Hello,

We mould plastic pool fittings and sell them through garden centres. Their customers now ask for a cordless pool cleaning robot, for private owners who are tired of pushing a vacuum head on a pole. We plan to build 30,000 a year. Complete with battery, but without charger, it should leave our factory at no more than 90 euros.

It has to clean the floor of a pool of up to 100 square metres, 2 m deep, with slopes of up to 15 degrees, and run for two hours on a charge. It must turn back at walls by itself, whatever the length of the pool, and the owner must be able to change its course to suit round and long pools. It should hold back grit from 0.2 mm upward and carry 0.5 kg of dirt.

The water is chlorinated or salted and reaches 35 °C. Between runs the robot lies in the sun. The electrics must meet IP68. Our charger is fixed: 12.6 V and 1.5 A, for 11.1 V lithium batteries. In steady running the drive may take 45 W at most.

One person fetches the robot from the pool's edge without getting wet, carries it, sets it down on tiles and empties it without tools. It must not open while it is carried. Please keep it under 6.5 kg. With removable attachments off, it has to fit a carton of 440 x 400 x 260 mm inside.

We have our own moulding presses and toolroom. Assembly is by hand at benches with powered screwdrivers, and we have no equipment for welding plastics.

Kind regards

---

**What the pool asks of the drive**

I aim for a weight of about 7.5 N under water, enough to keep the wheels down. Half a kilo of sand adds 0.5 x 9.81 x (1 - 1/2.6) = 3.0 N. On a 15 degree slope the robot must therefore push 10.5 x sin 15° = 2.7 N before any drag. On level floor at 16 m/min, a front of 0.07 m² drags with about 0.5 x 1000 x 0.07 x 0.267² = 2.5 N.

On land the worst case is a hard landing on one wheel. With dirt the robot weighs 6.2 kg, and at three times gravity that is 182 N.

**A jet instead of driven wheels**

Driven wheels are the obvious layout. On slimy tiles with a friction of 0.3 they grip with 10.5 x cos 15° x 0.3 = 3.0 N, which leaves 0.3 N for drag. They also need a second motor and more sealed shafts, which add cost.

The pump has to move water anyway, so I let its outflow push. Through a 45 mm nozzle, 10 m³/h leaves at 1.75 m/s and gives 2.78 kg/s x 1.75 = 4.9 N. I estimate 4.2 N past the open flap, still to be tested. On the loaded slope 1.5 N remains for drag, so the robot climbs more slowly than it runs on the level.

**One pump, two ends**

To turn back, the jet must change ends. Two pumps double the motor cost, and an electric valve needs another actuator in the water. Instead, a six-vaned impeller, 48 mm across, runs either way inside an acetal drum with one window. The swirl drags the drum through 180 degrees against a stop, so reversing the motor changes the outlet. Straight vanes cost efficiency but pump alike both ways.

The pump needs about 0.14 N m at 1,650 rpm, or 24 W at the shaft. A brushed 12 V motor rated 0.15 N m drives it directly on its own ball bearings. At 11.1 V the margin is only 7%, so the controller must hold the motor at 11.1 V while the battery is freshly charged. If the pump proves to need more than 0.15 N m, its vanes must be shortened.

Each nozzle has a sprung flap that closes while it is idle. The flap hangs on a collar that turns 40 degrees each way in 10 degree clicks. Turning the collar turns the hinge, so the open flap throws the jet sideways and bends the course.

**Noticing the wall**

The pump's current hardly shows that the robot has stopped. A timer fails too: set for a 10 m pool, which takes 38 s to cross, it wastes half its time in a 5 m pool. So a polypropylene plate stands on one shoulder. It leans in passing water and, being lighter than water, rises when the robot stalls. Its rod swings 30 degrees each way and carries a magnet, which a Hall chip reads through the wall of the dry housing.

**Two hours from the fixed charger**

12.6 V means three lithium cells in series. The motor draws about 3.3 A, so two hours take 6.6 Ah. Three 2.2 Ah cells in parallel would hold just that and leave nothing for board and lamps, so I take three of 2.6 Ah, which hold 7.8 Ah. Two in parallel last 1.6 h. The nine 18650 cells stand in an arc round the motor, which keeps the housing's bore to 107 mm.

**A dry housing without welding**

The lid cannot be welded, and the battery will need changing. Eight screws close it over a 3 mm O-ring in a 2.3 mm deep groove, a squeeze of 23%. Only the shaft passes the base, through two lip seals. Two moulded pegs keep the motor from turning, and the lid clamps it through rubber bumpers. Pack and control board stand 4 mm above the floor, clear of a little seepage, and a relief valve vents gas from a failing cell.

The lid is clear polycarbonate, so the lamps shine through its neck. A magnet in the switch ring works a Hall switch inside, so no switch shaft needs sealing.

The motor loses about 12 W. A slot in the pump deck leads filtered water under its seat and out over a weir, which also drives trapped air out. I estimate 72 °C at the motor after two hours in 35 °C water, still to be tested. The cells beside it may not pass 60 °C, or 45 °C on charge, so the pack's protection module, with its thermistor between the cells, cuts off pump and charger there.

**Heavy below, light above**

Two stainless plates of 0.41 kg each lie low in the tray. Ten foam bars, 0.81 litres in all, sit above the pump deck. Together they right the robot as it sinks.

**Dirt, filter and latches**

A filter bag needs height. A flat frame with 180 micron polyester mesh gives four panes of about 160 x 105 mm, and the water passes them at only 0.04 m/s. Two staggered intakes sweep a strip 200 mm wide, and light springs shut their flaps when the pump stops.

The top lifts off the tray after two side latches are pulled outward. A swing of 4 degrees moves the hook 3.8 mm, and it holds by 3.0 mm. When the robot is carried, the tray sinks 1.2 mm and a bead on its lip drops behind two teeth of each hook, so a pull on the latch cannot open it.

**Wheels**

Four free wheels, 125 mm across, run on hollow acetal stubs with water as the lubricant. Ball bearings and seals would cost more and rust. At 182 N, 11.5 mm from the boss, the stub sees 2,090 N mm / 312 mm³ = 6.7 MPa. On the tread's outer edge, 28 mm out, it sees 16 MPa; acetal yields at about 65 MPa.

**Tools for 30,000 a year**

At this volume nearly all the plastic is injection moulded. The shell is ASA for the sun, 2.5 mm thick, with a slide for each flank. Body and tray are ABS with 3 mm walls. Most parts at the ends and flanks repeat, turned by 180 degrees, so one mould each serves both end covers, collars, flaps, side covers and latches. The ballast is blanked from sheet, the mesh die cut, the foam sawn and the impeller's metal hub sintered.

**Leads, assembly and service**

All electric leads stay inside the dry housing. Outside there is only the cap's tether and a floating 3 m cord with a floating handle.

Nozzles and end covers go on the body first. The dry unit follows, then impeller and pump casing from below, then floats and shell. The finished tray joins from below, and latches and side covers close the flanks. To change the battery, the side covers are levered off, latches and tray are taken off, four screws from below free the shell, and eight more open the lid.

**Against the brief**

- Volume: not shown. The processes suit it and no step needs plastic welding, but press and bench hours have to be worked out. The cells are spot-welded, which takes a welder or a bought-in pack.
- 90 euros: not costed, which must be done before tools are ordered. One brushed motor, free wheels on bare stubs and shared moulds serve it. The brushes will wear; the motor's maker has to state their life.
- 100 m²: to be tested. 16 m/min x 0.2 m x 120 min sweeps 384 m², but the path is partly random.
- 15 degrees: to be tested; 4.2 N estimated against 2.7 N.
- Two hours: to be tested; 7.8 Ah / 3.3 A = 2.4 h, less what board and lamps draw. In 35 °C water the heat cut-off may end a run sooner.
- 45 W: to be tested. 11.1 V x 3.3 A = 37 W, but a fresh charge gives 12.6 V, and the limit then rests on the controller.
- Charger: met in voltage and current, 3 x 4.2 V = 12.6 V and a 2 A socket for 1.5 A. The socket has yet to be matched to the charger's plug.
- Turning at walls: to be tested.
- Course: met as an adjustment, with nine settings per nozzle; how far each bends the course is to be tested.
- Grit: the mesh meets it at 0.18 mm; leakage round the frame is to be tested.
- 0.5 kg of dirt: to be tested; I estimate 2.5 litres of room.
- IP68 at 2 m: to be tested. The lip seals are the wearing point.
- Pool water at 35 °C: to be tested. The ballast is 304 steel and relies on its black paint; if that fails, the plates must be 316. Chlorine slowly attacks acetal, so stubs, rollers and drum need a soak test too.
- Sun: to be tested. The shell is ASA, but wheels, wall plate, handle and cord are polypropylene, the exposed parts of tray and body ABS and the covers polycarbonate, which may fade, yellow or turn brittle. All these are therefore of UV-stabilised grades, not least because the robot hangs from handle and cord.
- Fetching: missed in the middle of a wide pool. In 2 m of water the 3 m cord lets the handle float only about 2 m to the side, so the owner may need a pole to reach it. The controller must therefore end each run at a wall, and a moulded hook for the owner's vacuum pole comes along to catch the handle. Poles differ in bore, so two straps hold the hook on the outside. Where a heat cut-off stops the robot halfway, it helps only as far as the pole reaches. That stays open: the controller needs its own thermistor in the pack, so that it can park the robot before the cut-off trips, or the cord must be longer.
- Carrying and setting down: to be tried with wet hands. The roof has a grip slot at either end, and the robot stands on its wheels.
- Emptying without tools: met, the hooks swing 3.8 mm by hand against a hold of 3.0 mm, and the filter lies loose in the tray.
- Staying shut and surviving a hard landing: to be tested on the whole robot.
- Mass: met, 5.7 kg against 6.5 kg.
- Carton: met, 393 x 357 x 233 mm over the socket cap with the wall plate unplugged, against 440 x 400 x 260 mm. Fitted, the plate stands about 310 mm above the floor.

**What comes next**

Four trials hold up the release.

1. Prove both heat limits on a warm pack, and log how hot the cells get in the sun, where no cut-off cools them.
2. Weather some handles and cords, then hang the robot from them, full of dirt and water.
3. Catch the handle with the hook on several poles, and try the parking.
4. Time a full run in 35 °C water.

design.py (build123d, millimetres) builds the pieces and their assembly, and ends with product, the parts list, where each made piece names the folder of its shop programs. Its other words: bodies: what moves as one, the first standing still; joins: how the copies of a body hold; joints: a tree, each at 0 in the pose drawn; stops: copies that meet at the end of a range; followers: pushed along until they touch; rolls: how it runs on the floor; springs: their two ends; cables: drawn only; order: each copy with the way it comes from, and how far; show: about six seconds of the product at work; along: threaded on before the wire is fixed; beside: lies by the product; yearly: how many are made in a year; spec: the ratings, loads, sizes and flows of such a product; drives: what moves each axis; tools: tool points with their payload. Part 1 of 3:

FILE: design.py
"""Cordless pool floor cleaner: one pump sucks through the tray and drives the robot by a jet from either end."""
import math
from functools import cache

from build123d import *


SUB, AND = Mode.SUBTRACT, Mode.INTERSECT
SIDES = (1, -1)
CORNERS = [(sx, sy) for sx in SIDES for sy in SIDES]

# Walls and draft of the mouldings
WALL, SHELL_WALL = 3, 2.5
DRAFT = 1
RIB_DRAFT = 0.7
GAP = 0.5  # seam round covers

# Wheels
AXLE_X, AXLE_Z = 134, 62.5
WHEEL_D, WHEEL_W, WHEEL_Y = 125, 35, 141  # WHEEL_Y: inner face
RIM_D, RIM_BORE, CROWN = 114, 103, 3.2
SPOKES, TREAD_PAIRS = 6, 12
STUB_D, STUB_BORE, STUB_L, STUB_COLLAR = 16, 11, 34, 1.5
HUB_CAP_D, HUB_RING_D = 23, 34

# Shell. Rows: x, roof z, crease z, crown (y, z), groove (y, z), shoulder (y, z), waist y
CANOPY = [(0, 209, 210, (92, 203), (98, 197), (121, 178), 132),
          (45, 208, 208, (92, 200), (98, 193), (121, 174), 132),
          (85, 205, 203, (92, 193), (98, 184), (119, 165), 128),
          (120, 200.5, 195.5, (90, 184.5), (97, 175), (115, 156), 121),
          (150, 194.5, 186.5, (87, 178), (92, 172), (111, 152), 114),
          (184, 185, 173, (83, 169), (87, 165), (108, 148), 111)]
CREASE_Y, WAIST_Z = 68, 100
# Wheel arch. Rows: angle from the robot's middle over the top, then root, two control points and edge as (radius, y)
ARCH = [(0, (89, 131), (82, 137), (73, 142), (67, 146.5)),
        (30, (89, 127), (83, 136), (73, 140), (67.5, 146)),
        (60, (89, 120), (81, 130), (71, 133), (68, 145.5)),
        (90, (90, 111), (77, 118), (69, 122), (68, 144.5)),
        (120, (90, 108), (73, 114), (68, 116), (67.5, 140)),
        (145, (90, 107), (73, 113), (68, 115), (67.5, 135))]
TIP_X, TIP_Z = 180, 106  # where the arches end
VISOR_X, VISOR_Y = 165, 87
AIR_HOLE, AIR_HOLE_D = (47, 33), 6
BAFFLE_X, BAFFLE_BOW, BAFFLE_Y, BAFFLE_Z = (131.9, 133.2), 8.4, 82, 168
SEAM_X, ARCH_SEAM_X = 114, 128  # fine line down each shoulder and across each arch
SKIRT_X, SKIRT_Y, SKIRT_Z = 56, 155.5, 27  # lower corner of the skirt
WINDOW_TOP, WINDOW_X, WINDOW_R, WINDOW_SILL, LATCH_SILL = 177, 114, 85, 114, 75
FIELD_X, FIELD_Y, FIELD_Z, FIELD_R = 130, 53.5, 207.5, 640  # sunken middle of the roof
GRIP_X0, GRIP_X1, GRIP_X2, GRIP_Z, LIP_Z = 77, 91, 110, 188, 192.5  # scoop, slot, lip
LOUVRES, LOUVRE_PITCH, LOUVRE_X = 11, 9.6, 66
ROOF_SLOT_X, ROOF_SLOT_Y, ROOF_SLOT_W = (55, 61), 36, 2.6  # two slots in the rear louvres
VENT_PITCH, VENT_W, VENT_Y = 8.5, 3.8, (103.5, 115.5)
PANEL_X, PANEL_BOW, PANEL_Y, PANEL_Z, PANEL_SEAT = 51, 5, 52.5, 209, 198
COVER_WALL, FIN_Y, FIN_Z = 2.2, 114, 150
TOP_ARM, SILL_ARM, ARM_W, BARB = (62, 103.5), (35, 109.5), 8, 0.7  # snap arms of the side covers: x, and y of the catch
PANEL_SCREWS = [(43 * sx, 44 * sy) for sx, sy in CORNERS]
TOWER_X, TOWER_Z = 95, 174
TOWERS = [(TOWER_X * sx, (80 if sx > 0 else 76) * sy) for sx, sy in CORNERS]  # the rear pair stands closer, so the shell fits one way only

# Body and tray
SEAM_Z, FLOOR_Z = 61, 10
NOSE_X, NOSE_Y, CORNER_X, SIDE_Y = 192, 110.5, 187, 136.5
NOTCH_X, NOTCH_Y = 44, 127.5  # recess for the latch
LEDGE_Z, DECK_Z, DOME_X, DOME_Y = 87, 110.5, 152, 113
EAR_R, BOSS_Y = 17, 147
AIR_VENTS = [(120, 98, DECK_Z, 6), (AXLE_X, 122, AXLE_Z + WHEEL_D / 2 - 1, 5)]  # x, y, z, diameter: the air leaves deck and wheel houses, so that the robot sinks
NOSE_RIBS = (-73, -34, 34, 73)
FILTER_L, FILTER_W, FILTER_Z, FILTER_H, FILTER_BORDER, MESH_T = 356, 246, 57, 6, 14, 0.3
GRIP_RIB_Y, REST_X, REST_Z = 17, 128.4, 165.5  # ribs under the grip slots
SEAL_X = 172.5  # rib of the body that presses on the filter
INTAKE_X, INTAKE_Y, INTAKE_Z = (96, 127), (-28, 100), 17
FLAP_X, FLAP_Z, FLAP_OPEN = 135, 19, 50  # hinge of the intake flaps
AXLE_PIN_D = 4  # trunnions of intake flaps and rollers
CLAMP_REACH, CLAMP_W, CLAMP_T = 7, 6.4, 2
ROLLER_X, ROLLER_Z, ROLLER_D, ROLLER_W = 152, 14, 22, 4
BALLAST_X, BALLAST_W, BALLAST_T, BALLAST_Z, BALLAST_SCREW_X = (19, 90), 202, 4, 17, 72
BALLAST_PEG, BALLAST_PEG_D = (79, 67), 5
DRAIN_X, DRAIN_D = 29, 40
SCREEN_X, SCREEN_Y = (4, 49), 21  # mesh over each drain
FENCES, FENCE_Z = [(6, 19, 125.8), (46, 57, 131), (66, 90, 131)], 6  # along the edges of the floor: from x, to x, y
BRUSH_L, BRUSH_W, BRUSH_BACK, BRUSH_Z, BRUSH_SCREW_Y = 224, 9, 3.5, 16, 106

# Latches
LATCH_Y, LATCH_Z, LATCH_PIN_D, LATCH_PIN_X, LATCH_OPEN = 123, 110, 4, 65, 4  # pivot
LEDGE_Y, LATCH_TOP = 147, 113
CATCH_Y, CATCH_Z, CATCH_X, TOOTH_W, TOOTH_H, HOOK_Z = 131.7, 57.5, 35, 8, 0.6, 55.7
LATCH_SPRING_Y, LATCH_SPRING_Z, LATCH_ARM_Z = 101.5, 100, 116

# Nozzles
NOZZLE_Z, NOZZLE_BORE, NOZZLE_SWING, NOZZLE_SET = 119.5, 45, 40, 30
COLLAR_D, COLLAR_X, COLLAR_PADS, COLLAR_FLANGE_D, COLLAR_FLANGE_T = 76, 176, 16, 84, 2.5
LID_D, LID_OPEN = 66, 60  # nozzle flap
HINGE_R, HINGE_X, HINGE_W, HINGE_PIN_D, HOOD_W = 28.5, 4.5, 22, 2, 7.6  # off the nozzle's axis and off the collar's face
COVER_PEG_Y, COVER_PEG_Z, COVER_PEG_D = 68, 122, 3.1  # pegs that locate the end covers
TAB_X, TAB_Y, TAB_Z, TAB_T = 136, 86, 120.5, 2  # their screws, driven from above
STOP_R, STOP_D = 45, 5  # pins that end the collar's turn
COLLAR_BACK = DOME_X + 0.3
COLLAR_L = COLLAR_X - COLLAR_BACK
DETENT_R, BALL_D, DETENT_DIP, DETENT_FLANK = 39.2, 4, 0.6, 30
PLUNGER_D, PLUNGER_L, PLUNGER_RIM, PLUNGER_GAP = 5, 6, (5.6, 1), 0.3  # spring plunger GN 614-5; the gap lies between it and the dimpled face

# Springs. Torsion: wire, coil radius, degrees wound, pitch, first leg, last leg. Coil: wire, outside, fitted, free, active coils
INTAKE_SPRING, NOZZLE_SPRING, SPRING_PRELOAD = (0.5, 2.6, 2160, 0.6, 9.2, 11), (0.4, 1.6, 3027, 0.45, 4.5, 5.5), 25
LATCH_SPRING = (0.6, 6, LATCH_ARM_Z - LATCH_SPRING_Z, 21, 8)
INTAKE_COIL, NOZZLE_COIL = (degrees / 360 * pitch for _, _, degrees, pitch, *_ in (INTAKE_SPRING, NOZZLE_SPRING))

# Pump: at 11.1 V, 1650 rpm and 0.14 N m the vanes give 0.8 m, and 0.5 m after shock and lost swirl. That drives about 10 m3/h
# through mesh, grate, duct and nozzle, for a jet of 1.75 m/s that pushes with 4.2 N
PUMP_Z, DUCT_W, CHAMBER_D, INLET_D, GRATE_D, GRATE_H = 78, 54, 72, 38, 70, 10
IMPELLER_D, IMPELLER_HUB, VANES, IMPELLER_Z = 48, 13, 6, 103
INSERT_D, INSERT_HEX, INSERT_BAND, INSERT_PLAY = 8.4, 10, (-4, -9), 0.025
UNIT_SCREWS = [(44.5 * sx, 44.5 * sy) for sx, sy in CORNERS]
DUCT_SCREWS = [(128 * sx, 36 * sy) for sx, sy in CORNERS]
WASH_W, WASH_DEEP, WASH_Y = 20, 1.2, (-34, -20, 61)  # grooves for the motor's cooling water: start and end of the feed, end of the outlet
WASH_INLET_Y, WASH_INLET_L, WASH_INLET_W = -30.5, 14, 4  # slot from the rim of the pump chamber
WEIR_Y, WEIR_T, WEIR_GAP = 23, 1.8, 1  # the gap lies under the motor's seat

# Sealed unit
UNIT_WALL, UNIT_BORE, UNIT_FLANGE_D, UNIT_SEAM, UNIT_TOP = 3, 107, 140, 122, 194
LID_SCREWS, LID_SCREW_R = 8, 65
UNIT_KEY_Y, LID_KEYS, KEY_D = -50, (90, 315), 4  # dowels that clock the unit on the deck, and its cover on it
SUMP, INSULATOR_T = 4, 0.5  # pack and board stand above 25 mL of seepage
VALVE_Y, VALVE_D = -44, 6
MOTOR_D, MOTOR_L, MOTOR_Z, MOTOR_PCD, SHAFT_D, SHAFT_END_D = 57, 66, 119.5, 32, 6, 5
MOTOR_PEG_D, BUMPER_X, BUMPER_D, BUMPER_H = 4, 22.5, 10, 3
SEAL_D, SEAL_H, SEAL_Z, SEAL_BOSS_D = 12, 4, 108, 17.2  # seat of two radial shaft seals 6 x 12 x 4
CELL_D, CELL_L, CELL_R, CELL_STEP, CELLS = 18.4, 65, 40, 29, 9  # 18650 cells
STRIP_T, STRIP_W = 0.2, 7
BOARD_W, BOARD_H, BOARD_T, BOARD_Y, BOARD_EAR = 72, 60, 1.6, -32, 4
PLUGS = {"battery": -25, "sensor": -13.5, "motor": -2.5, "charger": 8.5, "lamps": 21}  # along the control board's top edge
LAMP_PLUG_Y, TERMINAL_X, TERMINAL_Y = -9.5, 14, -12
TOP_BOARD_D, TOP_BOARD_BORE, TOP_BOARD_Z, TOP_BOARD_HOLES = 33, 10, 202, 22  # the charging plug passes the bore
SENSOR_Y, SENSOR_Z, SENSOR_D, PAD_T = -58, 137, 8, 3
FLOAT_L, FLOAT_W, FLOAT_H, FLOAT_Y = 168, 22, 56, 83
END_FLOAT_L, END_FLOAT_X, END_FLOAT_Y, MID_FLOAT_X, MID_FLOAT_Y = 40, 118, 52, 79.5, 48.5

# Switch and charging socket
NECK_D, NECK_Z = 41, 220
RING_D, RING_RIBS, RING_FOOT_Z, RING_TURN = 54, 36, 204, 120
FLANGE_D, FLANGE_SCREW_R, FLANGE_SEAT = 72, 46, 201.5
SWITCH_MAGNET_R, SWITCH_DETENT_R = 28.5, 29
SOCKET_L, SOCKET_W, CAP_EYE = 13, 7, 7.5
SOCKET_D, SOCKET_Z, SOCKET_EAR, SOCKET_HOLES, SOCKET_RING, SOCKET_RING_Z = 16, 209, 2, 22, (13, 1.5), 214  # O-ring 13 x 1.5, squeezed 20%
TETHER_X, TETHER_Y = -41, 2.2

# Wall sensor: its Hall chip sees 9.7 mT with the plate upright, and 3.5 or 5.2 mT at the stops
ROD_X, ROD_Z, ROD_D, ROD_BORE, ROD_END, ROD_SWING = 39.5, 188, 11, 7, -101, 30
LEVER_Y, LEVER_R, LEVER_W, LEVER_T, LEVER_WEB, ROD_MAGNET = -62, 30, 12, 4, 1.4, (20, 3)
SADDLE_SCREW_Y, SADDLE_SPAN, SADDLE_Z, SADDLE_DEPTH, STEM_L = -71, 26, 190, 13, 16

# Floating handle
HANDLE_R, HANDLE_BAR, HANDLE_LOBES, HANDLE_LEAN, CORD_D = 42, 7, 6, 47, 3
HANK_R, HANK_TURNS = 5.7, 7

# Tapping screws: shank, pilot, clearance, boss
BIG, SMALL, TINY = (3.5, 2.8, 3.9, 7.4), (2.9, 2.3, 3.3, 6.2), (2.2, 1.8, 2.6, 5)

UP, DOWN = (0, 0, 1), (0, 0, -1)


def sin(degrees):
    return math.sin(math.radians(degrees))


def cos(degrees):
    return math.cos(math.radians(degrees))


def tan(degrees):
    return math.tan(math.radians(degrees))


def polar(r, degrees):
    return r * cos(degrees), r * sin(degrees)


def arc(through, end):
    return "arc", through, end


def bow(*points):
    """A Bezier curve: its control points, then its end."""
    return "bow", *points


def edges_of(start, *steps):
    edges = []
    for step in steps:
        kind, *points = step if isinstance(step[0], str) else ("line", step)
        edges.append({"line": Edge.make_line, "arc": Edge.make_three_point_arc, "bow": Edge.make_bezier}[kind](start, *points))
        start = points[-1]
    return edges


def outline(*steps):
    """A closed sketch of lines, arcs and bows."""
    last = steps[-1][-1] if isinstance(steps[-1][0], str) else steps[-1]
    edges = edges_of(*steps, *([] if last == steps[0] else [steps[0]]))
    face = Face(Wire(edges))
    return face if face.normal_at().Z > 0 else Face(Wire([e.reversed() for e in edges[::-1]]))


def symmetric(*steps):
    """A closed sketch from its right half."""
    flip = lambda p: (-p[0], p[1])
    ends = [s[-1] if isinstance(s[0], str) else s for s in steps]
    back = [(s[0], *map(flip, s[-2:0:-1]), flip(p)) if isinstance(s[0], str) else flip(p) for s, p in zip(steps[:0:-1], ends[-2::-1])]
    return outline(*steps, *([flip(ends[-1])] if ends[-1][0] else []), *back)


def oblong(x0, x1, y0, y1, r=0):
    face = outline((x0, y0), (x1, y0), (x1, y1), (x0, y1))
    return face.fillet_2d(r, face.vertices()) if r else face


def disc(x, y, d):
    return Face(Wire.make_circle(d / 2, Plane((x, y, 0))))


def sector(r0, r1, a0, a1):
    mid = (a0 + a1) / 2
    return outline(polar(r0, a0), polar(r1, a0), arc(polar(r1, mid), polar(r1, a1)), polar(r0, a1), arc(polar(r0, mid), polar(r0, a0)))


def along_z(face, root, tip, draft=0):
    """A sketch extruded from root to tip; it narrows toward the tip by the draft."""
    if tip < root:
        return along_z(face, -root, -tip, draft).mirror(Plane.XY)
    solid = Solid.extrude_taper(face, (0, 0, tip - root), draft) if draft else Solid.extrude(face, (0, 0, tip - root))
    return solid.translate((0, 0, root))


def along_y(face, root, tip, draft=0):
    """The sketch lies in (x, z)."""
    return along_z(face, -root, -tip, draft).rotate(Axis.X, 90)


def along_x(face, root, tip, draft=0):
    """The sketch lies in (y, z)."""
    return along_z(face, root, tip, draft).rotate(Axis((0, 0, 0), (1, 1, 1)), 120)


def block(x0, x1, y0, y1, root, tip, draft=0, r=0):
    return along_z(oblong(min(x0, x1), max(x0, x1), min(y0, y1), max(y0, y1), r), root, tip, draft)


def peg(at, way, d, length, draft=0):
    """A boss, pin or hole of diameter d at its root."""
    plane = Plane(at, z_dir=way)
    return Solid.make_cone(d / 2, d / 2 - length * tan(draft), length, plane) if draft else Solid.make_cylinder(d / 2, length, plane)


def pilot(at, way, size, depth):
    """A cored hole for a tapping screw."""
    return peg(at, way, size[1] + depth * tan(RIB_DRAFT), depth, RIB_DRAFT)


def turned(*steps):
    """A section in (radius, z), revolved about z."""
    return Solid.revolve(outline(*steps).rotate(Axis.X, 90), 360, Axis.Z)


def dowel(d, length):
    """A moulded peg along z, with a lead-in."""
    return turned((0, 0), (d / 2, 0), (d / 2 - 0.04, length - 0.6), (d / 2 - 0.5, length), (0, length))


def dowel_hole(d, depth):
    """Its mouth lies at z = 0 and has a lead-in."""
    return turned((0, 0.1), (d / 2 + 0.6, 0.1), (d / 2, -0.5), (d / 2 - 0.03, -depth), (0, -depth))


def plunger_seat():
    r, (rim, deep) = PLUNGER_D / 2 - 0.025, PLUNGER_RIM
    return turned((0, 0.1), (rim / 2 + 0.2, 0.1), (rim / 2 + 0.1, -deep), (r + 0.1, -deep), (r, -deep - 0.4), (r, -PLUNGER_L - 0.4), (0, -PLUNGER_L - 0.4))


def at(x, y, z, way=UP, across=None):
    return Plane((x, y, z), x_dir=across, z_dir=way).location


def both_ends(*solids):
    return [s.rotate(Axis.Z, a) for s in solids for a in (0, 180)]


def both_sides(*solids):
    return [c for s in solids for c in (s, s.mirror(Plane.XZ))]


def four_corners(*solids):
    return both_ends(*both_sides(*solids))


def around(solid, count, start=0, step=None):
    return [solid.rotate(Axis.Z, start + k * (step or 360 / count)) for k in range(count)]


def inset(points, t):
    """A run of points moved by t to its right-hand side."""
    normals = [Vector(b[1] - a[1], a[0] - b[0]).normalized() for a, b in zip(points, points[1:])]
    pairs = zip([normals[0], *normals], [*normals, normals[-1]])
    return [tuple(Vector(p) + (m + n) * (t / (1 + m.dot(n))))[:2] for p, (m, n) in zip(points, pairs)]


# ---------------------------------------------------------------- shell and covers

@cache
def canopy(t):
    """The hull between the ends, t under its skin."""
    sections = []
    for x, roof, crease, crown, groove, shoulder, waist in [(-r[0], *r[1:]) for r in CANOPY[:0:-1]] + CANOPY:
        gutter = (CREASE_Y - 4, crease - 1.4 + abs(x) / 75)
        crown_pull = (crown[0] - 7, (2 * crease + crown[1]) / 3 + 1)
        shoulder_pull = (shoulder[0] - 6 + abs(x) / 60, groove[1] - 4.5 + abs(x) / 60)
        lean = (shoulder[0] - shoulder_pull[0]) / (shoulder_pull[1] - shoulder[1])
        belly = (waist - 1.5, shoulder[1] - (waist - 1.5 - shoulder[0]) / lean)
        foot = (waist + 1.5, 20 if t > 0 else 50)
        p = inset([(0, roof), gutter, (CREASE_Y, crease), crown_pull, crown, groove, shoulder_pull, shoulder, belly, (waist, WAIST_Z), foot], t)
        top = (0, roof - t)
        half = symmetric(top, bow((p[1][0] / 2, top[1]), p[1]), p[2], bow(p[3], p[4]), p[5], bow(p[6], p[7]), bow(p[8], p[9]), p[10])
        sections.append(Plane.YZ.offset(x) * half.outer_wire())
    return Solid.make_loft(sections)


@cache
def wheel_arch(t):
    """The flare over one wheel, t under its skin; the inside runs out past the edge."""
    leg = (None, *((r + 2.5, y + 4) for r, y in ARCH[0][1:]))
    sections = []
    for angle, *curve in [leg, *ARCH]:
        root, a, b, edge = inset(curve, -t)
        lip = [(edge[0] - 1, 165), (30, 165), (30, 98)] if t else [(40, edge[1]), (40, 100)]
        face = outline((root[0] + 1, lip[-1][1]), root, bow(a, b, edge), *lip)
        origin = (AXLE_X, 0, 26 if angle is None else AXLE_Z)
        out = Vector(-cos(angle or 0), 0, sin(angle or 0))
        sections.append(Plane(origin, x_dir=out, z_dir=out.cross(Axis.Y.direction)) * face.outer_wire())
    return Solid.make_loft(sections)


def skirt(t):
    """The apron between the wheels, with its flared hem."""
    p = inset([(124, 84), (139.5, 74), (141, 70), (143, 44), (144, 37), (SKIRT_Y, SKIRT_Z + 2), (SKIRT_Y + 0.2, 22)], t)
    return along_x(symmetric(p[0], p[1], p[2], p[3], bow(p[4], p[5]), (p[6][0], 22 - t)), -74 - t, 74 + t)


def end_limit(t):
    """What the sloping ends and the visors leave of the hull."""
    p = inset([(152, 215), (153.5, 168), (155, 150), (172, 128), (TIP_X - 0.5, 114), (TIP_X + 2, 10)], t)
    slope = along_y(symmetric(p[0], p[1], bow(p[2], p[3]), p[4], p[5]), -170, 170)
    x, y = VISOR_X + 1 - t, VISOR_Y + 1 - t
    visor = symmetric((x - 16, y + 24), bow((x - 5, y + 5), (x - 2.5, CREASE_Y - 3)), arc((x, 0), (x - 2.5, 3 - CREASE_Y)), bow((x - 5, -5 - y), (x - 16, -y - 24)))
    return slope.fuse(along_z(visor, 130, 214, DRAFT))


def window_outline(gap, sill):
    """The opening for side cover and latch, down to the sill."""
    r, x = WINDOW_R + gap, WINDOW_X - gap
    on_arch = lambda z: (AXLE_X - math.sqrt(r * r - (z - AXLE_Z) ** 2), z)
    corner = (x, AXLE_Z + math.sqrt(r * r - (AXLE_X - x) ** 2))
    return symmetric((0, WINDOW_TOP - gap), bow((x / 2, WINDOW_TOP - gap), (x, 154 - gap)), corner, arc(on_arch(128), on_arch(sill)))


def panel_outline(grow):
    x, y = PANEL_X + grow, PANEL_Y + grow
    return symmetric((x, y), arc((x + PANEL_BOW, 0), (x, -y)))


def roof_dome(t):
    return Solid.make_sphere(FIELD_R - t, Plane((0, 0, FIELD_Z - FIELD_R), x_dir=DOWN, z_dir=(0, 1, 0)))


def roof_field(t):
    """The sunken middle of the roof, t deeper and wider."""
    x, y = FIELD_X - 2 + t, FIELD_Y + t
    plan = along_z(symmetric((x, y + 0.5), arc((x + 4, 0), (x, -y - 0.5))), 216, 180, 1.5)
    return plan.cut(roof_dome(t))


def grip_scoop(t):
    """The hollow that leads the fingers into a grip slot."""
    def level(x, y, r, z):
        x, y, far = x - t, y + t, GRIP_X2 + t + (z - GRIP_Z) * tan(2)
        return outline((far, y), (x + r, y), bow((x, y), (x, y - r)), (x, r - y), bow((x, -y), (x + r, -y)), (far, -y)).translate((0, 0, z)).outer_wire()
    y = FIELD_Y - 1
    return Solid.make_loft([level(GRIP_X1 - 5, y - 1, 9, GRIP_Z + (0 if t else 2.5)), level(GRIP_X0 + 3, y - 0.5, 12, 197), level(GRIP_X0 - 2, y, 14, 208)], ruled=True)


def grip_lip():
    """The raised bar along the outer edge of a grip slot."""
    bar = block(GRIP_X2 - 6, GRIP_X2 + 13, 1.5 - FIELD_Y, FIELD_Y - 1.5, 191, 201, 15, 6)
    return bar.intersect(roof_dome(-1.2)).solid()


@cache
def shell_outside(stock=0):
    """stock: the mould is cut so much fuller on the skin and on the window's edges."""
    with BuildPart() as body:
        add(canopy(-stock))
        add(four_corners(wheel_arch(0)))
        add(skirt(0))
        add(end_limit(0), mode=AND)
        # roof: sunken field, seat of the roof panel, louvres, grips
        add(roof_field(0).cut(*both_ends(grip_lip())), mode=SUB)
        add(along_z(panel_outline(GAP + 0.2), 215, PANEL_SEAT, DRAFT), mode=SUB)
        add(peg((0, 0, 190), UP, 102, 10), mode=SUB)
        add([peg((x, y, 190), UP, SMALL[2], 10) for x, y in PANEL_SCREWS], mode=SUB)
        teeth = []
        for k in range(LOUVRES):
            y = (k - LOUVRES / 2) * LOUVRE_PITCH + 1
            z = FIELD_Z - (LOUVRE_X ** 2 + (y + 4) ** 2) / (2 * FIELD_R)
            teeth.append(along_x(outline((y - 0.4, z + 4), (y, z - 2), (y + 2, z - 2), (y + 8, z + 0.3), (y + 8.2, z + 4)), PANEL_X - 2, LOUVRE_X))
        add(both_ends(*teeth), mode=SUB)
        add(both_sides(block(*(-x for x in ROOF_SLOT_X), ROOF_SLOT_Y - ROOF_SLOT_W / 2, ROOF_SLOT_Y + ROOF_SLOT_W / 2, 208, 194, RIB_DRAFT, 1)), mode=SUB)
        add(both_ends(grip_scoop(0)), mode=SUB)
        add(both_ends(block(GRIP_X1, GRIP_X2 - 0.2, 2.2 - FIELD_Y, FIELD_Y - 2.2, 196, 184, r=4)), mode=SUB)
        # sides: window, recess in the skirt, socket of the swinging plate
        recess = along_x(outline((140.6, 64), (141.2, 53), (141.9, 52), (142.8, 40), (150, 39), (150, 65)), -52, 52).intersect(along_y(oblong(-50, 50, 40, 63.5, 5), 130, 160))
        add(both_ends(along_y(window_outline(stock, LATCH_SILL), 160, 104), along_y(oblong(-CATCH_X - 3, CATCH_X + 3, LATCH_SILL - 3 + stock, 80), 160, 120), *recess.solids()), mode=SUB)
        add([peg((ROD_X, -135, ROD_Z), (0, 1, 0), 17.5, 39, DRAFT), peg((ROD_X, -100, ROD_Z), (0, 1, 0), ROD_D + 0.6, 10)], mode=SUB)
        seam = along_y(outline((SEAM_X, 178), (SEAM_X, 155), (SEAM_X + 0.7, 155), (SEAM_X + 0.7, 178)), 99, 125).cut(canopy(0.2))
        line = lambda d: [(SEAM_X + 1.5 + d, 114.5 - d), bow((ARCH_SEAM_X + d, 119 - d), (ARCH_SEAM_X + d, 128))]
        (a, b), (c, d) = line(0), line(0.7)
        across = along_z(outline(a, b, (ARCH_SEAM_X, 150), (ARCH_SEAM_X + 0.7, 150), d[2], bow(d[1], c)), 152, 125, DRAFT / 4).cut(wheel_arch(0.2)).solid().cut(canopy(0.2))
        add(four_corners(seam, *across.solids()), mode=SUB)
    return body.part


@cache
def shell_room():
    with BuildPart() as room:
        add(canopy(SHELL_WALL))
        add(four_corners(wheel_arch(SHELL_WALL)))
        add(skirt(SHELL_WALL))
        add(end_limit(SHELL_WALL), mode=AND)
        # under the roof
        add(roof_field(SHELL_WALL), mode=SUB)
        add(along_z(panel_outline(GAP + 0.2 + SHELL_WALL), 215, PANEL_SEAT - SHELL_WALL, DRAFT), mode=SUB)
        add(both_ends(along_x(outline((-55, 212), (-54.5, 198.3), arc((0, 200.2), (54.5, 198.3)), (55, 212)), PANEL_X, LOUVRE_X + 2)), mode=SUB)
        add(both_ends(grip_scoop(SHELL_WALL)), mode=SUB)
        add(both_ends(along_y(outline((100, 180), (106, LIP_Z), (120, LIP_Z), (120, 180)), -60, 60)))
        # ribs under the ends of the sunken field stiffen the grips
        (near, far), y = BAFFLE_X, BAFFLE_Y
        baffle = outline((near - BAFFLE_BOW, -y), arc((near, 0), (near - BAFFLE_BOW, y)), (far - BAFFLE_BOW, y), arc((far, 0), (far - BAFFLE_BOW, -y)))
        add(both_ends(along_z(baffle, BAFFLE_Z, 200, -RIB_DRAFT)), mode=SUB)
        # screw bosses
        bosses = [(x, y, TOWER_Z, BIG) for x, y in TOWERS] + [(ROD_X + s * SADDLE_SPAN / 2, SADDLE_SCREW_Y, SADDLE_Z, SMALL) for s in SIDES]
        add([peg((x, y, z), UP, size[3], 30, -DRAFT).cut(peg((x, y, z), UP, size[1] + 0.2, 30, RIB_DRAFT)) for x, y, z, size in bosses], mode=SUB)
        add(block(ROD_X - 5, ROD_X + 5, SADDLE_SCREW_Y + 1, SADDLE_SCREW_Y - 1.2, 212, ROD_Z + ROD_D / 2 + 0.5, RIB_DRAFT), mode=SUB)
        sleeve = outline((ROD_X - 11.5, 212), (ROD_X - 11, ROD_Z), arc((ROD_X, ROD_Z - 11), (ROD_X + 11, ROD_Z)), (ROD_X + 11.5, 212))
        add(along_y(sleeve, -93.5, -125).cut(along_x(outline((-93.9, 170), (-93.2, 214), (-90, 214), (-90, 170)), 20, 60)), mode=SUB)
        x, y, z, lean = side_cover_arms()[0]
        catch = along_y(outline((x - 7, z + 7 * tan(lean)), (x + 7, z - 7 * tan(lean)), (x + 7, 200), (x - 7, 200)), y - 2, y + 4)
        add(four_corners(catch.intersect(block(x - 6, x + 6, y, y + 1.5, z - 2, 195, -RIB_DRAFT)).solid()), mode=SUB)  # catches of the side covers
        # shoulder vents, open ends and underside
        add(both_sides(*[block(k * VENT_PITCH - VENT_W / 2, k * VENT_PITCH + VENT_W / 2, *VENT_Y, 179.5, 198, RIB_DRAFT, 1.5) for k in (-1, 0, 1)]))
        mouth = symmetric((0, 178), bow((35, 178), (CREASE_Y, 169.5)), (VISOR_Y, 165.5), bow((106, 160), (107.5, 140)), (109, 100))
        add(both_ends(along_x(mouth, 140, 230)))
        add(along_y(symmetric((SKIRT_X, SKIRT_Z), (62, 35), (72, 43), (90, 44), (100, TIP_Z), (230, TIP_Z), (230, -10)), -200, 200))
    return room.part


def make_shell():
    with BuildPart() as shell:
        add(shell_outside())
        add(shell_room(), mode=SUB)
        add(peg((*AIR_HOLE, PANEL_SEAT + 1), DOWN, AIR_HOLE_D, 5), mode=SUB)  # lets the air out
    return shell.part


def skin_y(t, x, z):
    return max(p.Y for face in canopy(t).faces() for p, _ in face.find_intersection_points(Axis((x, 0, z), (0, 1, 0))))


def side_cover_arms():
    """Where the snap arms catch, behind a rib of the shell and a bar on the deck: x, y and z of that edge, and which way the barb points."""
    x, fall = TOP_ARM[0], (WINDOW_TOP - 154) / WINDOW_X ** 2
    return [(*TOP_ARM, WINDOW_TOP - fall * x * x + 0.1, math.degrees(math.atan(2 * fall * x))), (*SILL_ARM, WINDOW_SILL - 0.3, 180)]


def arm_limit(tip, low):
    """The drafted sides of a snap arm."""
    return along_y(oblong(-ARM_W / 2, ARM_W / 2, low, 4), 135, tip, RIB_DRAFT)


def make_side_cover():
    inner = GAP + COVER_WALL
    with BuildPart() as cover:
        add(along_y(window_outline(GAP, WINDOW_SILL), 160, 104))
        add(canopy(GAP), mode=AND)
        add(canopy(inner), mode=SUB)
        add(along_x(outline((129.3, WINDOW_SILL - 1), (132.5, WINDOW_SILL + 9), (140, WINDOW_SILL)), -90, 90), mode=SUB)  # facet along the sill
        # snap arms, 14 and 19 long: 30 N push the cover on. The upper barbs are square, the lower lean, so a blade under the sill levers it off
        for (x, y, z, lean), slant in zip(side_cover_arms(), (0.05, 0.3)):
            root = skin_y(inner, x - 1.5 * sin(lean), z - 1.5 * cos(lean)) + 1
            arm = along_x(outline((root, -2.3), (root, -0.25), (y, -0.05), (y - slant, BARB), (y - 1, BARB), (y - 4, -0.8), (y - 4, -1.9)), -ARM_W, ARM_W)
            arm = arm.intersect(arm_limit(y - 5, -4)).solid()
            add([arm.rotate(Axis.Y, s * lean).translate((s * x, 0, z)) for s in SIDES])
        # tabs close over the latch's trunnions, and pads that rest on the body
        for s in SIDES:
            add(along_y(oblong(s * 60.5 - 3.5, s * 60.5 + 3.5, WINDOW_SILL + 0.05, WINDOW_SILL + 2.5), skin_y(inner, 60, 115) + 0.7, LATCH_Y - 3.6, RIB_DRAFT))
            add(along_y(oblong(s * TOWER_X - 4, s * TOWER_X + 4, FIN_Z - 4, FIN_Z - 2), skin_y(inner, TOWER_X, FIN_Z - 3) + 0.9, FIN_Y + 0.1, RIB_DRAFT))
    return cover.part


def latch_limit():
    """The latch's outline in the window, drafted outward from its pivot."""
    r = WINDOW_R + GAP + 0.1
    on_arch = lambda z: (AXLE_X - math.sqrt(r * r - (z - AXLE_Z) ** 2), z)
    return along_y(symmetric(on_arch(LATCH_TOP), arc(on_arch(95), on_arch(LATCH_SILL))), LATCH_Y, 160, DRAFT)


def make_latch():
    """Pulled outward by its ledge, it frees the tray; a spring under its arm swings it back."""
    top, stem, shelf = LATCH_TOP + 1, CATCH_Y + 0.1, HOOK_Z
    with BuildPart() as latch:
        # panel with its finger ledge and groove
        add(along_x(outline((131.3, top), (132.5, 91), bow((132.7, 86.5), (136, 84.7)), (LEDGE_Y, 78.4), (LEDGE_Y, 76.8), (stem, 76.3),
                            (stem, 78.2), (138.6, 78.5), (138.6, 80), (134.6, 82.4), bow((130.3, 85), (130, 91)), (128.8, top)), -70, 70))
        add(along_x(outline((140.7, 83), (140.6, 80.6), (145, 80.3), (145, 83)), -44, 44), mode=SUB)
        # stiffening shelf and webs to the pivot
        add([along_y(oblong(x0, x1, LATCH_Z - 1.5, top), 130, LATCH_Y, DRAFT) for x0, x1 in ((-70, -59.2), (59.2, 70), (-7, 7))])
        add(latch_limit(), mode=AND)
        add(along_y(oblong(-60, 60, LATCH_Z - 1.2, LATCH_Z + 1.2), 130, LATCH_Y - 2.2, DRAFT))
        # hook under the tray's lip. When the tray hangs, the lip's bead sinks behind the two teeth and locks the latch
        foot = [(stem + 2.5, shelf - 5.6), (stem + 0.7, shelf - 5.5), (stem - 3.1, shelf - 0.8)]
        add(along_x(outline((stem, 77), (stem + 2.5, 77), *foot, (stem - 3.1, shelf - 0.05), (stem, shelf)), TOOTH_W - CATCH_X, CATCH_X - TOOTH_W))
        tooth = outline((stem + 2.5, shelf - 0.1), *foot, (stem - 3.1, shelf + TOOTH_H - 0.25), (stem - 1.9, shelf + TOOTH_H), (stem - 1.65, shelf))
        add([along_x(tooth, s * (CATCH_X - TOOTH_W), s * CATCH_X) for s in SIDES])
        # trunnions and spring arm
        for s in SIDES:
            add(along_y(oblong(*sorted((s * 59.4, s * LATCH_PIN_X)), LATCH_Z - 1.3, WINDOW_SILL), LATCH_Y + 0.5, LATCH_Y - 2.4))
            add(peg((s * (LATCH_PIN_X - 1), LATCH_Y, LATCH_Z), (s, 0, 0), LATCH_PIN_D - 0.1, 5.5))
        add(along_y(oblong(-6.8, 6.8, LATCH_Z, LATCH_ARM_Z + 2), LATCH_Y + 0.5, LATCH_Y - 2))
        add(along_y(oblong(-6.8, 6.8, LATCH_ARM_Z - 0.3, LATCH_ARM_Z + 2.8), LATCH_Y + 0.5, LATCH_SPRING_Y - 5, RIB_DRAFT))
    return latch.part


def end_cover_back(z):
    return 170 - (z - 90) * 0.37


def end_cover_face(t):
    """All that lies behind the bowed face of an end cover, t under its skin."""
    level = lambda z, x, sag: outline((120, -110), (x - sag - t, -110), arc((x - t, 0), (x - sag - t, 110)), (120, 110)).translate((0, 0, z)).outer_wire()
    return Solid.make_loft([level(80, 179.5, 2), level(190, 154, 16)], ruled=True)


def end_cover_bevel(t):
    def level(ahead):
        side, low, high = (ahead * k + t for k in (1.1, 0.8, 0.55))
        y, z0, z1 = 104 - side, 89.5 + low, 180 - high
        face = symmetric((0, z1), bow((y / 2, z1), (y - 17, z1 - 13)), bow((y, z1 - 18), (y, z1 - 36)), (y - 1, z0 + 6), bow((y - 1, z0), (y - 7, z0)))
        shear = Matrix([[0, end_cover_back(1) - end_cover_back(0), 1, end_cover_back(0) + ahead], [1, 0, 0, 0], [0, 1, 0, 0]])
        return face.outer_wire().transform_geometry(shear)
    return Solid.make_loft([level(-1 if t else 0), level(21)], ruled=True)


def nozzle_notch(t):
    r, x = COLLAR_D / 2 + 7 + t, DOME_X + 3 - 4 * (not t)
    return along_x(symmetric((0, NOZZLE_Z + r), arc((r * sin(45), NOZZLE_Z + r * cos(45)), (r, NOZZLE_Z)), (r, 60)), 182, x, 12)


def end_cover_tab():
    """A channel that reaches back over the deck; its sizes hold at the screw."""
    grow = (165 - TAB_X) * tan(0.5)
    outer, inner, low, floor, top = 5.5 + grow, 4.1 - grow, TAB_Z - grow, TAB_Z + TAB_T + grow, TAB_Z + 6
    section = symmetric((outer, low), (outer, top), (inner, top), (inner, floor))
    return along_x(section, 165, TAB_X - 6, 0.5).translate((0, TAB_Y, 0))


def end_cover_holes():
    return both_sides(peg((TAB_X, TAB_Y, TAB_Z - 1), UP, SMALL[2], TAB_T + 2))


@cache
def end_cover_outside():
    with BuildPart() as body:
        add(end_cover_bevel(0))
        add(end_cover_face(0), mode=AND)
        add(nozzle_notch(0), mode=SUB)
        add([peg((DOME_X, s * COVER_PEG_Y, COVER_PEG_Z), (1, 0, 0), SMALL[3] + 2, 9) for s in SIDES] + both_sides(block(TAB_X - 7, 161, TAB_Y - 7, TAB_Y + 7, TAB_Z - 1, TAB_Z + 8)))  # stock for bosses and tabs
        add(along_y(outline((end_cover_back(180), 180), (end_cover_back(180) + 2.4, 180), (end_cover_back(177) + 2.4, 177), (end_cover_back(177), 177)), -2.5, 2.5))  # gate pad
        # scale for the nozzle's setting
        centre = Axis((0, 0, NOZZLE_Z), (1, 0, 0))
        ticks = [along_x(oblong(-0.4, 0.4, NOZZLE_Z + 43, NOZZLE_Z + (46 if a % 20 else 49)), 180, 150).rotate(centre, a) for a in range(-NOZZLE_SWING, NOZZLE_SWING + 1, 10)]
        add(Compound(ticks).cut(end_cover_face(0.35)), mode=SUB)
    return body.part


@cache
def end_cover_room():
    with BuildPart() as room:
        add(end_cover_bevel(3))
        add(end_cover_face(COVER_WALL + 0.1), mode=AND)
        add(nozzle_notch(COVER_WALL), mode=SUB)
        add(along_y(outline((end_cover_back(60), 60), (end_cover_back(200), 200), (110, 200), (110, 60)), -140, 140))
        # bosses that sit on the gable's pegs, and tabs for the screws
        add(both_sides(peg((DOME_X, COVER_PEG_Y, COVER_PEG_Z), (1, 0, 0), SMALL[3], 20, -RIB_DRAFT), end_cover_tab()), mode=SUB)
        add(both_sides(peg((DOME_X, COVER_PEG_Y, COVER_PEG_Z), (1, 0, 0), COVER_PEG_D + 0.25, 12.5, RIB_DRAFT)))
    return room.part


def make_end_cover():
    with BuildPart() as cover:
        add(end_cover_outside())
        add(end_cover_room(), mode=SUB)
        add(end_cover_holes(), mode=SUB)
    return cover.part


def make_roof_panel():
    def lid(t):
        level = lambda grow, z: panel_outline(grow).translate((0, 0, z)).outer_wire()
        return Solid.make_loft([level(-t, PANEL_SEAT - t), level(-t - 0.2, 205.8 - t / 2), level(-7 - t / 2, PANEL_Z + 0.3 - t)], ruled=True)
    with BuildPart() as panel:
        add(lid(0))
        add(lid(COVER_WALL), mode=SUB)
        add(turned((0, 200), (FLANGE_D / 2 + GAP, 200), (FLANGE_D / 2 + GAP, PANEL_Z - 0.5), (42, PANEL_Z - 0.5), (43.5, PANEL_Z + 1), (0, PANEL_Z + 1)), mode=SUB)
        add([peg((TETHER_X, s * TETHER_Y, 200), UP, 2.4, 12) for s in SIDES], mode=SUB)  # eye for the cap's tether
        add([peg((x, y, PANEL_SEAT), UP, SMALL[3], 9.6, -DRAFT) for x, y in PANEL_SCREWS])
        add([pilot((x, y, PANEL_SEAT), UP, SMALL, 8.5) for x, y in PANEL_SCREWS], mode=SUB)
    return panel.part


# ---------------------------------------------------------------- body and tray

def plan(x, y, t, root, tip, r):
    """A drafted limit in plan, t inside x and y."""
    return block(t - x, x - t, t - y, y - t, root, tip, DRAFT, max(r - t, 0.8))


def bumpers(t, limit):
    p = inset([(0, LEDGE_Z + 5), (NOSE_X - 7, LEDGE_Z), (NOSE_X - 4, LEDGE_Z - 0.3), (NOSE_X - 3, LEDGE_Z - 4), (NOSE_X - 0.7, 72), (NOSE_X, SEAM_Z), (NOSE_X + 0.1, 55)], t)
    return along_y(symmetric((0, p[0][1]), p[1], bow(p[2], p[3]), bow(p[4], p[5]), p[6]), -120, 120).intersect(limit).solid()


def body_hull(t):
    """Bumpers, wheel houses and rim, t under their skin."""
    low = SEAM_Z - t
    r = WHEEL_D / 2 - 1 - t
    q = inset([(176, 108), (CORNER_X - 2, 86), (CORNER_X - 0.5, 82), (CORNER_X, SEAM_Z), (CORNER_X + 0.1, 55)], t)
    wheel = lambda a: (AXLE_X + r * cos(a), AXLE_Z + r * sin(a))
    corner = block(50, CORNER_X + 0.5 - t, 90, SIDE_Y - t, 45, 135, r=5.5 - t).rotate(Axis((CORNER_X, SIDE_Y, SEAM_Z), (1, -1, 0)), DRAFT * math.sqrt(2))
    house = along_y(outline((AXLE_X - r - 0.5, 55), wheel(170), arc(wheel(90), wheel(54)), *q[1:]), 100, 150)
    house = house.intersect(corner).solid().cut(block(0, 220, 0, NOSE_Y - 0.3 + t, 131, 50, 0.7 if t else 1.5))
    rim = plan(100, SIDE_Y - 0.05, t, low, SEAM_Z + 7 - t, 4)
    return [bumpers(t, plan(200, NOSE_Y, t, low, 130, 4)), rim, *four_corners(house)]

def dome(t):
    r = NOZZLE_BORE / 2 + 4.5 - t
    hump = along_x(symmetric((0, NOZZLE_Z + r), arc((r * sin(45), NOZZLE_Z + r * cos(45)), (r * cos(2), NOZZLE_Z + r * sin(2))), (r + 0.5, 100)), 60, DOME_X - 0.6 - t)
    ramp = along_y(outline((62 + 1.4 * t, 99), (117 + 1.4 * t, 154), (50, 154), (50, 99)), -40, 40)
    return [plan(DOME_X + 0.9, DOME_Y, t, SEAM_Z - t, DECK_Z - t, 6), *both_ends(hump.cut(ramp))]


def nozzle_scoop(t):
    def level(x):
        low = NOZZLE_Z - COLLAR_FLANGE_D / 2 - 0.5 - t - (x - DOME_X) * tan(DRAFT)
        return Plane.YZ.offset(x) * symmetric((0, low), bow((20 + t / 2, low), (41 + t, low + 17)), (48 + t, low + 58)).outer_wire()
    return Solid.make_loft([level(DOME_X - 2 * t), level(NOSE_X + 5)], ruled=True)


@cache
def body_outside():
    with BuildPart() as body:
        add(body_hull(0))
        add(both_ends(along_z(oblong(-NOTCH_X - 0.3, NOTCH_X + 0.3, NOTCH_Y - 0.3, 160, 2), 78, SEAM_Z - 1, DRAFT)), mode=SUB)
        add(dome(0))
        # gables that carry nozzles and end covers
        r = COLLAR_FLANGE_D / 2 + 6
        gable = symmetric((0, NOZZLE_Z + r), arc((r * sin(45), NOZZLE_Z + r * cos(45)), (r * cos(10), NOZZLE_Z + r * sin(10))), (COVER_PEG_Y + 6, COVER_PEG_Z + 6), (COVER_PEG_Y + 7, 100))
        add(both_ends(along_x(gable, DOME_X, 140).intersect(along_y(outline((DOME_X, 95), (DOME_X, 170), (DOME_X - 2, 170), (DOME_X - 3.3, 95)), -90, 90)).solid()))
        add(both_ends(nozzle_scoop(0)), mode=SUB)
        spigot = peg((DOME_X - 1, 0, NOZZLE_Z), (1, 0, 0), NOZZLE_BORE + 5, 17, 0.5)
        stop_angle = NOZZLE_SWING + 4 + math.degrees(math.asin(STOP_D / 2 / STOP_R))
        stops = [peg((DOME_X - 1, s * STOP_R * sin(stop_angle), NOZZLE_Z + STOP_R * cos(stop_angle)), (1, 0, 0), STOP_D, 3.6) for s in SIDES]
        well = block(DOME_X - 9, DOME_X - 1, DETENT_R - 4.7, DETENT_R + 4.7, DECK_Z - 1, NOZZLE_Z + 4.5, DRAFT)
        add(both_ends(spigot, *stops, well))
        add(both_ends(peg((DOME_X + 17, 0, NOZZLE_Z), (-1, 0, 0), NOZZLE_BORE + 0.4, 24, 0.5), at(DOME_X, DETENT_R, NOZZLE_Z, (1, 0, 0)) * plunger_seat()), mode=SUB)
        add(four_corners(at(DOME_X - 1, COVER_PEG_Y, COVER_PEG_Z, (1, 0, 0)) * dowel(COVER_PEG_D, 5), peg((TAB_X, TAB_Y, TAB_Z), DOWN, SMALL[3], TAB_Z - DECK_Z + 1, -DRAFT)))
        add(four_corners(pilot((TAB_X, TAB_Y, TAB_Z), DOWN, SMALL, 9.5)), mode=SUB)
        # towers with their ribs and a cup for each boss of the shell, fins behind the side covers, bosses for the pump casing
        for x, y in TOWERS:
            sx, sy = math.copysign(1, x), math.copysign(1, y)
            add([peg((x, y, DECK_Z - 1), UP, 15.6, TOWER_Z - DECK_Z + 3.5, DRAFT), block(x - 1.5, x + 1.5, y + sy * 5.5, sy * (FIN_Y + 0.4), DECK_Z - 3, FIN_Z, RIB_DRAFT),
                 block(x + sx * 6, sx * (DOME_X - 6), y - 1, y + 1, DECK_Z - 1, DECK_Z + 9, DRAFT), block(x - 1, x + 1, sy * 32, y - sy * 6, DECK_Z - 1, DECK_Z + 9, DRAFT)])
            add([peg((x, y, TOWER_Z), UP, BIG[3] + 0.3, 3, -15), peg((x, y, TOWER_Z + 1), DOWN, BIG[2], 5)], mode=SUB)
        add(four_corners(peg((*DUCT_SCREWS[0], DECK_Z - 1), UP, BIG[3] + 0.3, 12, DRAFT)))
        # the sealed unit's pilot bore, dowel hole and screws
        add([*four_corners(peg((*UNIT_SCREWS[0], DECK_Z + 1), DOWN, BIG[2], 5)), Pos(0, 0, DECK_Z) * dowel_hole(SEAL_BOSS_D + 0.1, 4), Pos(0, UNIT_KEY_Y, DECK_Z) * dowel_hole(KEY_D + 0.3, 4)], mode=SUB)
        # pump water washes the hollow under the motor's seat, and leaves over a weir, so that it drives the air out
        start, feed_end, outlet_end = WASH_Y
        add([block(-WASH_W / 2, WASH_W / 2, *span, DECK_Z + 1, DECK_Z - WASH_DEEP, DRAFT, 1) for span in ((start, feed_end), (WEIR_Y - WEIR_T + 0.4, outlet_end))], mode=SUB)
        add(block(-WASH_INLET_L / 2, WASH_INLET_L / 2, WASH_INLET_Y - WASH_INLET_W / 2, WASH_INLET_Y + WASH_INLET_W / 2, DECK_Z, DECK_Z - WALL - 1, DRAFT, 1.5), mode=SUB)
        add(block(-WASH_W / 2 - 0.5, WASH_W / 2 + 0.5, WEIR_Y - WEIR_T, WEIR_Y, DECK_Z - 2, MOTOR_Z - UNIT_WALL - WEIR_GAP, RIB_DRAFT))
        # ribs under the grip slots, on which the stowed handle rests
        add(both_ends(*both_sides(block(GRIP_X1 + 2, REST_X + 1, GRIP_RIB_Y - 1.2, GRIP_RIB_Y + 1.2, 125, REST_Z, 0.5)), block(REST_X - 0.3, REST_X + 2.1, -22, 22, 130, REST_Z + 6.5, 0.5)))
        # bars for the side covers' lower arms, and stops that keep the latches at shut when the tray is off
        x, y, z, _ = side_cover_arms()[1]
        add(four_corners(block(x - 6, x + 6, y - 0.07, y + 2.2, DECK_Z - 1, z, DRAFT), block(19, 21.4, NOTCH_Y - 2, CATCH_Y + 0.1, SEAM_Z, SEAM_Z + 6.5, RIB_DRAFT)))
        add(four_corners(*[peg((x, y, z + 1), DOWN, d, 5.5, DRAFT) for x, y, z, d in AIR_VENTS]), mode=SUB)
        # cradles and spring wells of the latches
        cradle = block(LATCH_PIN_X + 0.1, LATCH_PIN_X + 3.5, DOME_Y - 3, LATCH_Y + 4.6, SEAM_Z + 6, LATCH_Z + 2, RIB_DRAFT)
        r = LATCH_PIN_D / 2 + 0.15
        cradle = cradle.cut(along_x(outline((LATCH_Y - r - 0.1, LATCH_Z + 3), (LATCH_Y - r, LATCH_Z), arc((LATCH_Y, LATCH_Z - r), (LATCH_Y + r, LATCH_Z)), (LATCH_Y + r + 0.1, LATCH_Z + 3)), 60, 75))
        add(four_corners(cradle, block(56, 59, DOME_Y - 3, LATCH_Y - 3.2, SEAM_Z + 6, WINDOW_SILL + 3, RIB_DRAFT)))
        add(both_ends(peg((0, LATCH_SPRING_Y, DECK_Z - 1), UP, 11.4, LATCH_ARM_Z - (LATCH_Y - LATCH_SPRING_Y + 5) * sin(LATCH_OPEN) - DECK_Z + 1, DRAFT)))
        add(both_ends(peg((0, LATCH_SPRING_Y, LATCH_SPRING_Z), UP, 6.6, 16, -DRAFT)), mode=SUB)
    return body.part


@cache
def body_room():
    ring_z = FILTER_Z + FILTER_H
    with BuildPart() as room:
        add(body_hull(WALL))
        add(both_ends(along_z(oblong(-NOTCH_X - 0.4 - WALL, NOTCH_X + 0.4 + WALL, NOTCH_Y - 0.4 - WALL, 160, 4), 78, SEAM_Z - 4, DRAFT)), mode=SUB)
        add(bumpers(WALL, plan(CORNER_X - WALL - 0.8, NOSE_Y - 0.6, 0, SEAM_Z - WALL, 130, 2)))
        # rib that presses on the filter's frame
        add(along_z(oblong(-SEAL_X - 1, SEAL_X + 1, 0.6 - DOME_Y, DOME_Y - 0.6, 1.5), 130, ring_z - 1, RIB_DRAFT), mode=SUB)
        add(bumpers(WALL, plan(SEAL_X - 2.2, NOSE_Y - 0.3, 0, SEAM_Z - WALL, 130, 2)))
        add(both_ends(nozzle_scoop(WALL)), mode=SUB)
        add([*dome(WALL), block(-SEAL_X - 4, SEAL_X + 4, -DOME_Y - 4, DOME_Y + 4, SEAM_Z - 1, ring_z, DRAFT)])
        add(both_ends(block(DOME_X - 7, DOME_X - 4, DETENT_R - 2.5, DETENT_R + 2.5, DECK_Z - 4, NOZZLE_Z - 4, DRAFT)))
        add(both_ends(peg((0, LATCH_SPRING_Y, DECK_Z), DOWN, 12.2, DECK_Z - LATCH_SPRING_Z + 2, DRAFT)), mode=SUB)
        add([peg((s * 30.5, -3.5, DECK_Z - 1), DOWN, 5, 6) for s in SIDES], mode=SUB)  # stops of the diverter
        add([peg((x, y, DECK_Z - 4), UP, 10.9, TOWER_Z - DECK_Z + 4 - WALL, DRAFT) for x, y in TOWERS] + four_corners(pilot((*DUCT_SCREWS[0], DECK_Z - 4), UP, BIG, 13)))
        r = EAR_R + 0.3
        add(four_corners(along_y(outline((AXLE_X - r - 0.2, 55), (AXLE_X - r, AXLE_Z), arc((AXLE_X, AXLE_Z + r), (AXLE_X + r, AXLE_Z)), (AXLE_X + r + 0.2, 55)), 130, 140)))
        add(block(-240, 240, -180, 180, SEAM_Z, 30))
    return room.part


def make_body():
    """The black lid of the filter room; its deck carries the sealed unit, and its gables the nozzles."""
    with BuildPart() as body:
        add(body_outside())
        add(body_room(), mode=SUB)
    return body.part


def tray_hull(t):
    top = SEAM_Z + t
    def tub(x, knee, y, r):
        p = inset([(x + 0.1, top + 3), (x, SEAM_Z), (x - 2, FLOOR_Z + 2), (knee, FLOOR_Z), (0, FLOOR_Z)], t)
        side = along_y(symmetric(p[0], p[1], bow(p[2], (p[3][0], FLOOR_Z + t))), -150, 150)
        return side.intersect(block(t - x - 0.3, x + 0.3 - t, t - y, y - t, top, 0, 1.5, r - t)).solid()
    p = inset([(SIDE_Y + 4, FLOOR_Z + 8), (SIDE_Y - 7, FLOOR_Z - 3)], t)
    hull = tub(CORNER_X, 146, SIDE_Y, 5.5).cut(*both_sides(along_x(outline(p[0], p[1], (150, 0)), -200, 200))).fuse(tub(NOSE_X, 155, NOSE_Y, 3.5))
    # recess between the ribs of each nose, and recess for each latch
    p = inset([(NOSE_X + 3, 50), (NOSE_X - 6, 46.5), (179, 20), (156, FLOOR_Z), (150, FLOOR_Z - 3)], t)
    hollow = along_y(outline(p[0], p[1], bow(p[2], p[3]), p[4], (150, 0), (200, 0)), -110, 110)
    hollow = hollow.intersect(along_x(symmetric((82 + t, 47 + t), bow((97 + t, 47 + t), (98 + t, 30)), (100 + t, -1)), 140, 210)).solid()
    notch = along_z(oblong(-NOTCH_X - 1.6 - t, NOTCH_X + 1.6 + t, NOTCH_Y - 1.6 - t, 160, 3 + t), 0, top + 1, 1.5)
    return hull.cut(*both_ends(hollow, notch))


def roller_pocket(t):
    """Slot for a nose roller, groove for its axle and seat for its two clamps; t more all round."""
    r, seat, a = ROLLER_D / 2 + 1 + t, ROLLER_Z - AXLE_PIN_D / 2 - 0.2, AXLE_PIN_D / 2 + 0.2 + t
    arch = lambda r: outline((ROLLER_X - r - 0.4, 4), (ROLLER_X - r, ROLLER_Z), arc((ROLLER_X, ROLLER_Z + r), (ROLLER_X + r, ROLLER_Z)), (ROLLER_X + r + 0.4, 4))
    slot = along_y(arch(r), -10, 10).intersect(block(130, 190, -ROLLER_W / 2 - 0.8 - t, ROLLER_W / 2 + 0.8 + t, 3, 40, DRAFT)).solid()
    return [slot, along_y(arch(a), -10.3 - t, 10.3 + t), block(ROLLER_X - CLAMP_REACH - 4.8 - t, ROLLER_X + 5 + t, -11.2 - t, 11.2 + t, 4, seat + t, DRAFT)]


ROLLER_SCREWS = [(ROLLER_X - CLAMP_REACH, s * CLAMP_W) for s in SIDES]
FLAP_CRADLES = (INTAKE_Y[0] - 8, INTAKE_Y[1] + 8)
FLAP_SCREWS = [(FLAP_X + CLAMP_REACH, y + math.copysign(1.7, y)) for y in FLAP_CRADLES]


@cache
def tray_outside():
    with BuildPart() as body:
        add(tray_hull(0))
        fin = along_y(outline((184, 48), (187, 47.5), (180, 21), bow((179, 18), (176, 17)), (158, FLOOR_Z + 1.5), (165, 30)), -3, 3)
        fin = fin.intersect(block(150, 195, -1.7, 1.7, 50, 5, RIB_DRAFT)).solid()
        add(both_ends(*[fin.translate((0, y, 0)) for y in NOSE_RIBS]))
        lip = outline((NOTCH_Y - 1, SEAM_Z), (NOTCH_Y - 1, CATCH_Z), (CATCH_Y - 1.45, CATCH_Z), (CATCH_Y - 1.2, CATCH_Z - TOOTH_H), (CATCH_Y, CATCH_Z - TOOTH_H), (CATCH_Y, SEAM_Z))
        add(both_ends(along_x(lip, -CATCH_X - 2, CATCH_X + 2)))  # the latch's lip with its bead
        add(four_corners(*[block(x0, x1, y - 2.2, y, FLOOR_Z + 2.5, FENCE_Z, DRAFT) for x0, x1, y in FENCES]))
        add([block(-x, x, -y, y, SEAM_Z, 76) for x, y in ((NOSE_X - 2, 70), (150, SIDE_Y - 5), (100, SIDE_Y - 2))])  # stock for the centring ribs
        # ears and bosses for the stub axles
        ear = along_y(outline((AXLE_X - EAR_R, SEAM_Z - 3), (AXLE_X - EAR_R, AXLE_Z), arc((AXLE_X, AXLE_Z + EAR_R), (AXLE_X + EAR_R, AXLE_Z)), (AXLE_X + EAR_R, SEAM_Z - 3)), SIDE_Y - 0.2, 130)
        add(four_corners(ear, peg((AXLE_X, SIDE_Y - 1, AXLE_Z), (0, 1, 0), STUB_D + 6.4, BOSS_Y - SIDE_Y + 1, DRAFT)))
        web = along_y(oblong(AXLE_X - EAR_R + 1.5, AXLE_X + EAR_R - 1.5, AXLE_Z - 1, AXLE_Z + 1), SIDE_Y - 1, WHEEL_Y - 0.8, DRAFT)
        add(four_corners(*[web.rotate(Axis((AXLE_X, 0, AXLE_Z), (0, 1, 0)), a) for a in (0, 90)]))
        add(four_corners(peg((AXLE_X, SIDE_Y - 0.2, AXLE_Z), (0, 1, 0), STUB_D, 15, -0.8), peg((AXLE_X, SIDE_Y, AXLE_Z), (0, -1, 0), BIG[2], 8)), mode=SUB)
        add(both_ends(block(*INTAKE_X, *INTAKE_Y, FLOOR_Z - 1, INTAKE_Z + 1, DRAFT, 3), *roller_pocket(0)), mode=SUB)
        add(both_ends(*[pilot((x, y, FLOOR_Z), UP, SMALL, 12.5) for x, y in ROLLER_SCREWS], pilot((0, BRUSH_SCREW_Y, BRUSH_Z - 1), UP, SMALL, 8)), mode=SUB)
        add(block(-BRUSH_W / 2 - 0.4, BRUSH_W / 2 + 0.4, -140, 140, FLOOR_Z - 1, BRUSH_Z, DRAFT), mode=SUB)
        arms = [along_z(oblong(5.2, DRAIN_D / 2 - 3, -4, 4, 1.5), FLOOR_Z - 1, FLOOR_Z + 4).rotate(Axis.Z, a).translate((DRAIN_X, 0, 0)) for a in range(0, 360, 90)]
        add(both_ends(*arms, peg((DRAIN_X, 0, FLOOR_Z - 1), UP, 4, 5)), mode=SUB)
    return body.part
